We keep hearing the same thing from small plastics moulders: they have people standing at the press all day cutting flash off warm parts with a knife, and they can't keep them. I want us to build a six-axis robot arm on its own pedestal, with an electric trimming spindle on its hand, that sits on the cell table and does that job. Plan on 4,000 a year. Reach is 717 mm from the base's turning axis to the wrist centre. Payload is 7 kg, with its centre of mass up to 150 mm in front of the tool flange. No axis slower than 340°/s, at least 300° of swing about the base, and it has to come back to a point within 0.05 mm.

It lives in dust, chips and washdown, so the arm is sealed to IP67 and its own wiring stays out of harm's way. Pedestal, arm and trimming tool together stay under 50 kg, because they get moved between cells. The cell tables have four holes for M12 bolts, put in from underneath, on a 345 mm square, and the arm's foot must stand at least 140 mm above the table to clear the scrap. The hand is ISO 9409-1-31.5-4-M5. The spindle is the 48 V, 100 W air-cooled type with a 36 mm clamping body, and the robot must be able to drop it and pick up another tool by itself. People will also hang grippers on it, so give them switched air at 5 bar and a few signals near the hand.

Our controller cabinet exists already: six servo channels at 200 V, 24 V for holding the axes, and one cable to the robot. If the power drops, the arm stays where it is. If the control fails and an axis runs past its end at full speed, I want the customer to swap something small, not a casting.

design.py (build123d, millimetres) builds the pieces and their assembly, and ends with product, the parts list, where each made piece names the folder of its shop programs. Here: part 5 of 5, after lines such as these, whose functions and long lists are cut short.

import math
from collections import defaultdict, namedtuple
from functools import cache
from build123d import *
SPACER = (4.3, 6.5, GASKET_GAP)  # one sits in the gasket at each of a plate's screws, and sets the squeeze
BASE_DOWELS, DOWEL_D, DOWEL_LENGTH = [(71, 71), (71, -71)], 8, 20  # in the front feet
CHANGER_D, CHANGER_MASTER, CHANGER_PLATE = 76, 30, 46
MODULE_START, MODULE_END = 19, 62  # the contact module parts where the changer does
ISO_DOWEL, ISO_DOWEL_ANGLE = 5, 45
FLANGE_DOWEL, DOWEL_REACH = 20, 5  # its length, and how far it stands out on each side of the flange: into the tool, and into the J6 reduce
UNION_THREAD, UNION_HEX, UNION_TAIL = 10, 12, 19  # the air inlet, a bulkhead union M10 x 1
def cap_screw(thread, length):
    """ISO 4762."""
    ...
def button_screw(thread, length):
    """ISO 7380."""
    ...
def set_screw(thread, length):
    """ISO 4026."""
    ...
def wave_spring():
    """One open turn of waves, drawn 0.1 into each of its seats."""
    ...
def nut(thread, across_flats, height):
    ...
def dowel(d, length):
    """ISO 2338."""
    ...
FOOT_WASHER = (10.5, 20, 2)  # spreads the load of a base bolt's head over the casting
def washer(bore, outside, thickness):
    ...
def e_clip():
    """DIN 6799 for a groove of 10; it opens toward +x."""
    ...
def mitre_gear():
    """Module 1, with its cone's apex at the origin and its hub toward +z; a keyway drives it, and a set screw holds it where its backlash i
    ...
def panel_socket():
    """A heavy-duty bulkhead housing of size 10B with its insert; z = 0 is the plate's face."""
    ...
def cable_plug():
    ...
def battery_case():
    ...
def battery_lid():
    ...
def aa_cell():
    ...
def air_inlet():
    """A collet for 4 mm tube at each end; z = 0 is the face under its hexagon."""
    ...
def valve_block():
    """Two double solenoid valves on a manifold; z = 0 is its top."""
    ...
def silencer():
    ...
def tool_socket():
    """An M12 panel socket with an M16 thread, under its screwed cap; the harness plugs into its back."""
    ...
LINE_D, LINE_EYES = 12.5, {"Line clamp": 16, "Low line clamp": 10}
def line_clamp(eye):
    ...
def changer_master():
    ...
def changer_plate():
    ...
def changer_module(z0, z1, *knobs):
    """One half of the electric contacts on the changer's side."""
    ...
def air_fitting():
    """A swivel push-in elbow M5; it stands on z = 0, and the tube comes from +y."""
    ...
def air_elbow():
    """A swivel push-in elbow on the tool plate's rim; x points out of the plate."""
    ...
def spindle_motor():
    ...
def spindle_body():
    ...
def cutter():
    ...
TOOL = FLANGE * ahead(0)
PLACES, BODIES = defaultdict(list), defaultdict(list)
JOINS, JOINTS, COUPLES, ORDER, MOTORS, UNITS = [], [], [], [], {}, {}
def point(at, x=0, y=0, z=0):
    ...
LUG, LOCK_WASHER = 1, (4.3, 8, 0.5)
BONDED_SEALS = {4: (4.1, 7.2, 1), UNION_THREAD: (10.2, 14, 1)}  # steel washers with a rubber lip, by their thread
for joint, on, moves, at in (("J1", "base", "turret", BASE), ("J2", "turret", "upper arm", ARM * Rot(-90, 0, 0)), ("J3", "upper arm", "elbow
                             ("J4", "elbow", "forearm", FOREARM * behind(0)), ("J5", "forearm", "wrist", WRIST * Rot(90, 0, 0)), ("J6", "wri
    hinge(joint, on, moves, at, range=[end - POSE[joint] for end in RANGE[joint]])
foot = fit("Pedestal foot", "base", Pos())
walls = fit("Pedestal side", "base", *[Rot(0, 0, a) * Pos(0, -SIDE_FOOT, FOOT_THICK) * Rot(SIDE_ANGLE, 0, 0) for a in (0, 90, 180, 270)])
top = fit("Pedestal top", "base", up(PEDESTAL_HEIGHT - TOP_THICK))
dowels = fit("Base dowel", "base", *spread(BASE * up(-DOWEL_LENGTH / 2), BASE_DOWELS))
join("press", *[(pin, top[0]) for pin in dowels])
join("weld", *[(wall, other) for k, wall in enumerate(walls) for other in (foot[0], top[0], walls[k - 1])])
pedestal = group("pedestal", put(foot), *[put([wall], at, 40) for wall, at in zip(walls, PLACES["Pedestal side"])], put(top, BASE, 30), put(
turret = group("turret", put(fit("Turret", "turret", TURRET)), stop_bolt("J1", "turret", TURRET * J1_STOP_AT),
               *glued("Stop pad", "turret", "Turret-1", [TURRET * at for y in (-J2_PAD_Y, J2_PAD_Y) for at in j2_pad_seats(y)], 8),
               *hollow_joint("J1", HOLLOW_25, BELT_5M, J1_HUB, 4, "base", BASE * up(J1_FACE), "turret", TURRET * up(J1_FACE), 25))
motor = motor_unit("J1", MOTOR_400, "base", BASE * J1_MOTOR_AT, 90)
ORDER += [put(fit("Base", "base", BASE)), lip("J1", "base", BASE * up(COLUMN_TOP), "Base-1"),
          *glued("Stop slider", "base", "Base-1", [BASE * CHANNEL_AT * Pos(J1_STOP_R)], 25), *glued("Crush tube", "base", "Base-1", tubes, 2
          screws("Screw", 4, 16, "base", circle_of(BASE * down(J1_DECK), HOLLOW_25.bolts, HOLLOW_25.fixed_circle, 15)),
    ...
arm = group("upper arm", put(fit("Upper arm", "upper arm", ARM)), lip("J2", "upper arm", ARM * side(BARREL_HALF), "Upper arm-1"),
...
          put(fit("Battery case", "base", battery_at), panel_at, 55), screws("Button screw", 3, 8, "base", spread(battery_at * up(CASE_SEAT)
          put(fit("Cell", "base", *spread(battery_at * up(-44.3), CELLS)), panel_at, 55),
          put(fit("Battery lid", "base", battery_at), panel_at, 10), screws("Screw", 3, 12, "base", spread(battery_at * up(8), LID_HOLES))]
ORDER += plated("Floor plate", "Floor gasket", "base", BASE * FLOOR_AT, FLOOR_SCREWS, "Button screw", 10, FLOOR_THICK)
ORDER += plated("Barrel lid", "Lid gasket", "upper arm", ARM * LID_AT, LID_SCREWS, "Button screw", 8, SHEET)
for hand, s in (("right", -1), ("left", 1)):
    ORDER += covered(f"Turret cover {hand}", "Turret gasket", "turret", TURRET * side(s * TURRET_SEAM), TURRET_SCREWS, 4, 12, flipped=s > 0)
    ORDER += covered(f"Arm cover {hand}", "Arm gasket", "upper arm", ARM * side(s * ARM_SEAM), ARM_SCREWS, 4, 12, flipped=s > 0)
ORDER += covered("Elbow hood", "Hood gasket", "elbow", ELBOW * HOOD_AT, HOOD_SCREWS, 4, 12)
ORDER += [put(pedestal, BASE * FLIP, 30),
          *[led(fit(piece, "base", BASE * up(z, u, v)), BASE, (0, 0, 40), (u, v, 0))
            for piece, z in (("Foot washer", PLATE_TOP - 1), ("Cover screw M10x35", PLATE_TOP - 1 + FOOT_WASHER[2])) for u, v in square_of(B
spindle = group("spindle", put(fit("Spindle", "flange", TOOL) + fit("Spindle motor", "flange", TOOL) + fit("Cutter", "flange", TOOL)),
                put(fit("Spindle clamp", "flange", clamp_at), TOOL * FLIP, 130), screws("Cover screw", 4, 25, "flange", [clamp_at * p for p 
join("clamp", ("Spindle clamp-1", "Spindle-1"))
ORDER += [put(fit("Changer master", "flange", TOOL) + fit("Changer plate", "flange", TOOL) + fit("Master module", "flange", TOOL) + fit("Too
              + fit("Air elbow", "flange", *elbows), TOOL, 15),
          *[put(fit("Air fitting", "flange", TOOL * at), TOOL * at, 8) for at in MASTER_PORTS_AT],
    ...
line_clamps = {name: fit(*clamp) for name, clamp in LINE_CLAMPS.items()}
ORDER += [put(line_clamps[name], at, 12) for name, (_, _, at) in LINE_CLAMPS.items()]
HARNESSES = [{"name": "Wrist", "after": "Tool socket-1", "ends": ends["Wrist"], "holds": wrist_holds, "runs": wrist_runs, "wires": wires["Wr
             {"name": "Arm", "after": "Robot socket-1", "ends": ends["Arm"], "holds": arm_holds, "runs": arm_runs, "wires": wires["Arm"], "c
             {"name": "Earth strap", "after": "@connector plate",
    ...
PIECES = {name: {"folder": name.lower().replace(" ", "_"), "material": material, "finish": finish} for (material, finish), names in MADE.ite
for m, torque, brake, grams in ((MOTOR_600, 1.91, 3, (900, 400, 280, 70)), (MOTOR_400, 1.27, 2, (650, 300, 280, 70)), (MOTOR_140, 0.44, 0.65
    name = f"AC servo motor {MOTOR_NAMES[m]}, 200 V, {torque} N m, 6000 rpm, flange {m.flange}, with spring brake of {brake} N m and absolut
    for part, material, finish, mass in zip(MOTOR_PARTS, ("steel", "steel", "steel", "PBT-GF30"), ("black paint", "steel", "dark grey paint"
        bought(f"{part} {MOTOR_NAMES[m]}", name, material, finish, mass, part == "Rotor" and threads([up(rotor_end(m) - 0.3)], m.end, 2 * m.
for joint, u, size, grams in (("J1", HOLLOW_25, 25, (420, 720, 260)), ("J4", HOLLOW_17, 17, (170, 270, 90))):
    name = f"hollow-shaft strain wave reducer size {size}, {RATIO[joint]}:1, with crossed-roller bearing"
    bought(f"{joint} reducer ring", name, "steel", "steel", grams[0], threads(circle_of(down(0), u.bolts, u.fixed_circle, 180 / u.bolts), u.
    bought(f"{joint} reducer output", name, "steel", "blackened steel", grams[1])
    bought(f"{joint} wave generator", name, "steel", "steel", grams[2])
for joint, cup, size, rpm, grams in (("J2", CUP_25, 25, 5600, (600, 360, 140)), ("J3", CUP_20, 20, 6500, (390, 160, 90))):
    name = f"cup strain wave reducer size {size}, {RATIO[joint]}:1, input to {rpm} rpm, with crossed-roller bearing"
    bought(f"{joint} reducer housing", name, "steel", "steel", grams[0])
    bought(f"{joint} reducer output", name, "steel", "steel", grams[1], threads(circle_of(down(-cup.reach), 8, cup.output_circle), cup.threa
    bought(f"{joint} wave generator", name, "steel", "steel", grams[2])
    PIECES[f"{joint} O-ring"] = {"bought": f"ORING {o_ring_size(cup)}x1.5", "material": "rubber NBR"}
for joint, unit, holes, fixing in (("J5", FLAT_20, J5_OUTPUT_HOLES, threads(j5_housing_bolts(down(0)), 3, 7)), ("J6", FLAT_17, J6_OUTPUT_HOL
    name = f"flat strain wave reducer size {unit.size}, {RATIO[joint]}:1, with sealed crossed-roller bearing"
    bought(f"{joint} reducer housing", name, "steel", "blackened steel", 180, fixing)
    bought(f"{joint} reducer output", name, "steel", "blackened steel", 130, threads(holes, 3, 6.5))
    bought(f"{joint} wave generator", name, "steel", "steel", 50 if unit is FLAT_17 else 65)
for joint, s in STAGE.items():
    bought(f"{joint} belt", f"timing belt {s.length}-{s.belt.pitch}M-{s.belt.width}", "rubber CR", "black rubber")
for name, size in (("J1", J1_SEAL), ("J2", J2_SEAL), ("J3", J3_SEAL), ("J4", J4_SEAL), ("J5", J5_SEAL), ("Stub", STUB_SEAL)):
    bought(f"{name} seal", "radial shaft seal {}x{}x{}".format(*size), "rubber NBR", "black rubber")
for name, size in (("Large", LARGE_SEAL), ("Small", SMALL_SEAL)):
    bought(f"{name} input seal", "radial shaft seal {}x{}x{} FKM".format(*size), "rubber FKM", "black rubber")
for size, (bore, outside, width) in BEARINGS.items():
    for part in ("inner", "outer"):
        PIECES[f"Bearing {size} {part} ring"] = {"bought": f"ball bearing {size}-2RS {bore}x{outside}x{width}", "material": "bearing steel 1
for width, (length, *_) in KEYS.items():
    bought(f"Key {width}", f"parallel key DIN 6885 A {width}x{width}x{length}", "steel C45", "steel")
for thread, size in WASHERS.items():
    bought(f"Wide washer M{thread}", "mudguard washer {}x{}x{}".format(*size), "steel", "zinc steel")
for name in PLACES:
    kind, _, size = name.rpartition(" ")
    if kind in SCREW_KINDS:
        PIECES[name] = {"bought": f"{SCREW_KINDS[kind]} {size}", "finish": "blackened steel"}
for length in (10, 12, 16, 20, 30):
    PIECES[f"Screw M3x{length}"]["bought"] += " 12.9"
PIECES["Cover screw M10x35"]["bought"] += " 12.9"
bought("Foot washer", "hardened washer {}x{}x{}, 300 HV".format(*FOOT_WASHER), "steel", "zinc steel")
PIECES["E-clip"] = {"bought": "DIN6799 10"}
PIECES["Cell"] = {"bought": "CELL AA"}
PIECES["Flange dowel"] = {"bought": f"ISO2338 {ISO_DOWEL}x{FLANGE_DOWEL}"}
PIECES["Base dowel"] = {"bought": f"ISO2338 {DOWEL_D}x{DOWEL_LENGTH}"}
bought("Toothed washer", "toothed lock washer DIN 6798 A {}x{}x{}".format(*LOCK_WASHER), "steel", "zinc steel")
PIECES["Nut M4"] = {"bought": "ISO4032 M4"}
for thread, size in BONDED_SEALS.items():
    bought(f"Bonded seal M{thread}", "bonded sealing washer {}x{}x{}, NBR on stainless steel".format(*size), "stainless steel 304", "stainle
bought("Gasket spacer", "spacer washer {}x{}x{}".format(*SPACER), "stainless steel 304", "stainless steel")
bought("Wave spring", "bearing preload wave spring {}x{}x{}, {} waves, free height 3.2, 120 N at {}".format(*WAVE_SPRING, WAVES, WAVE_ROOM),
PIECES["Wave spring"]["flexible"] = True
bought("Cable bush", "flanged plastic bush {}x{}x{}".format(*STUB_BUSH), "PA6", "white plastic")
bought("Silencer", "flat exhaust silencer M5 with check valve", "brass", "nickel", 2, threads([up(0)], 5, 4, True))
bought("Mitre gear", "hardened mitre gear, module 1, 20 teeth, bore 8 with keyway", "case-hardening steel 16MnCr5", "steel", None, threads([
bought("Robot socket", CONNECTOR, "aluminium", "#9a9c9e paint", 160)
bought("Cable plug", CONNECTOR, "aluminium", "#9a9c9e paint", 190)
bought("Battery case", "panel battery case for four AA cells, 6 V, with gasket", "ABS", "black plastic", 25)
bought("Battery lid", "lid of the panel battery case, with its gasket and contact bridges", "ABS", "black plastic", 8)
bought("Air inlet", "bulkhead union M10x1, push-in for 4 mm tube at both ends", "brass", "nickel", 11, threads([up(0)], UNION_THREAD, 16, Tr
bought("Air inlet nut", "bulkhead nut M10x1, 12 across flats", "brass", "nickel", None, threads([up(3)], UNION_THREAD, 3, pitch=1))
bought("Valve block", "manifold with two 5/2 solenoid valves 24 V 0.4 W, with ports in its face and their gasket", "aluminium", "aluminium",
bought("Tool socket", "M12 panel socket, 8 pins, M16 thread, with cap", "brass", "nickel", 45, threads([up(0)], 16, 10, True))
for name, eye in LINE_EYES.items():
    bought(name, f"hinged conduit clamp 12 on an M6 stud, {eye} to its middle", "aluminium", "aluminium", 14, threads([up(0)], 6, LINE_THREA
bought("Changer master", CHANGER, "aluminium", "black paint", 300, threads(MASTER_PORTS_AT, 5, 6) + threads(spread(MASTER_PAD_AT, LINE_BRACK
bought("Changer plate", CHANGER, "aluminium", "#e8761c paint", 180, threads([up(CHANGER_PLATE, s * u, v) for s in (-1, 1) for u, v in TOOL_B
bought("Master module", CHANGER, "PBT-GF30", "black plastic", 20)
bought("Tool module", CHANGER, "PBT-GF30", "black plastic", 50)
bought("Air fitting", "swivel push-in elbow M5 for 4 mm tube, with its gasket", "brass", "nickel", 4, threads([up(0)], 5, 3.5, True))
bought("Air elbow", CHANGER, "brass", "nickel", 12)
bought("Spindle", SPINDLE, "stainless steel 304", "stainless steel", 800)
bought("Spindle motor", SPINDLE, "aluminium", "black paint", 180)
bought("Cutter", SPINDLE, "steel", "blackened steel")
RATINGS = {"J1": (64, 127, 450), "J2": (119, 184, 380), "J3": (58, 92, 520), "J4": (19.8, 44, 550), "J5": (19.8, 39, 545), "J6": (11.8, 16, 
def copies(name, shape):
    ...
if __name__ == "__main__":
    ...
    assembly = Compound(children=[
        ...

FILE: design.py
        *copies("Screw M3x12", cap_screw(3, 12)),  # Screw M3x12
        *copies("Screw M3x30", cap_screw(3, 30)),  # Screw M3x30
        *copies("Screw M3x10", cap_screw(3, 10)),  # Screw M3x10
        *copies("Grease screw M4x6", button_screw(4, 6)),  # Grease screw M4x6
        *copies("Screw M3x8", cap_screw(3, 8)),  # Screw M3x8
        *copies("Button screw M3x6", button_screw(3, 6)),  # Button screw M3x6
        *copies("Screw M3x16", cap_screw(3, 16)),  # Screw M3x16
        *copies("Button screw M3x12", button_screw(3, 12)),  # Button screw M3x12
        *copies("Port plug M5x5", set_screw(5, 5)),  # Port plug M5x5
        *copies("Screw M3x20", cap_screw(3, 20)),  # Screw M3x20
        *copies("Set screw M3x5", set_screw(3, 5)),  # Set screw M3x5
        *copies("Cover screw M3x10", cap_screw(3, 10)),  # Cover screw M3x10
        *copies("Toothed washer", washer(*LOCK_WASHER)),  # Toothed washer
        *copies("Nut M4", nut(4, 7, 3.2)),  # Nut M4
        *copies("Bonded seal M4", washer(*BONDED_SEALS[4])),  # Bonded seal M4
        *copies("Bonded seal M10", washer(*BONDED_SEALS[UNION_THREAD])),  # Bonded seal M10
        *copies("Gasket spacer", washer(*SPACER)),  # Gasket spacer
        *copies("Foot washer", washer(*FOOT_WASHER)),  # Foot washer
        *copies("Wave spring", wave_spring()),  # Wave spring
        *copies("Button screw M4x10", button_screw(4, 10)),  # Button screw M4x10
        *copies("Button screw M4x12", button_screw(4, 12)),  # Button screw M4x12
        *copies("Cover screw M4x12", cap_screw(4, 12)),  # Cover screw M4x12
        *copies("Cover screw M10x35", cap_screw(10, 35)),  # Cover screw M10x35
        *copies("Cover screw M4x25", cap_screw(4, 25)),  # Cover screw M4x25
        *copies("Screw M5x12", cap_screw(5, 12)),  # Screw M5x12
        *copies("E-clip", e_clip()),  # E-clip
        *copies("Cell", aa_cell()),  # Cell
        *copies("Flange dowel", dowel(ISO_DOWEL, FLANGE_DOWEL)),  # Flange dowel
        *copies("Base dowel", dowel(DOWEL_D, DOWEL_LENGTH)),  # Base dowel
        *copies("Mitre gear", mitre_gear()),  # Mitre gear
        *copies("Robot socket", panel_socket()),  # Robot socket
        *copies("Cable plug", cable_plug()),  # Cable plug
        *copies("Battery case", battery_case()),  # Battery case
        *copies("Battery lid", battery_lid()),  # Battery lid
        *copies("Air inlet", air_inlet()),  # Air inlet
        *copies("Air inlet nut", nut(UNION_THREAD, UNION_HEX, 3)),  # Air inlet nut
        *copies("Valve block", valve_block()),  # Valve block
        *copies("Tool socket", tool_socket()),  # Tool socket
        *copies("Line clamp", line_clamp(LINE_EYES["Line clamp"])),  # Line clamp
        *copies("Low line clamp", line_clamp(LINE_EYES["Low line clamp"])),  # Low line clamp
        *copies("Stop bolt M8x16", cap_screw(8, 16)),  # Stop bolt M8x16
        *copies("Stop bolt M10x16", cap_screw(10, 16)),  # Stop bolt M10x16
        *copies("Silencer", silencer()),  # Silencer
        *copies("Changer master", changer_master()),  # Changer master
        *copies("Changer plate", changer_plate()),  # Changer plate
        *copies("Master module", changer_module(MODULE_START, CHANGER_MASTER)),  # Master module
        *copies("Tool module", changer_module(CHANGER_MASTER, MODULE_END, CHANGER_MASTER + 7)),  # Tool module
        *copies("Air fitting", air_fitting()),  # Air fitting
        *copies("Air elbow", air_elbow()),  # Air elbow
        *copies("Spindle", spindle_body()),  # Spindle
        *copies("Spindle motor", spindle_motor()),  # Spindle motor
        *copies("Cutter", cutter()),  # Cutter
    ])

    product = {
        "name": "Six-axis industrial robot arm with trimming spindle",
        "yearly": 4000,
        "pieces": PIECES,
        "bodies": dict(BODIES),
        "joins": JOINS,
        "joints": JOINTS,
        "couples": COUPLES,
        "drives": [{"joint": joint, "by": MOTORS[joint]["parts"][:2], "rated": rated, "peak": peak, "speed": speed, "brake": True, **({"with": "J5"} if joint == "J6" else {})}
                   for joint, (rated, peak, speed) in RATINGS.items()],
        "tools": [{"on": "Tool flange-1", "at": point(TOOL), "payload_kg": 7}],
        "harnesses": HARNESSES,
        "order": ORDER,
        "stands": False,
        "mounted": ["Pedestal foot-1"],  # four M12 from under the table
        "show": [{"move": {"J1": 15, "J2": 20, "J3": 55, "J4": 28, "J5": -35}, "seconds": 1.2},
                 {"move": {"J1": 75, "J2": 45, "J3": 65, "J4": 55, "J5": -45, "J6": 45}, "seconds": 1.3},
                 {"move": {"J1": -105, "J2": 45, "J3": 65, "J4": 0, "J5": -45, "J6": -45}, "seconds": 2.2},
                 {"move": {"J1": 0, "J2": 0, "J3": 0, "J4": 0, "J5": 0, "J6": 0}, "seconds": 1.5}],
        "spec": {"grams": 41600, "volts": 200, "ip": 67, "mates": [["Tool flange-1", "PCD 31.5"]],
                 "flows": [{"of": "air", "bar": 5, "in": point(inlet_at, 0, 0, 7), "out": point(valve_at, 0, -18, -8), "bore": 2.5}]},
    }
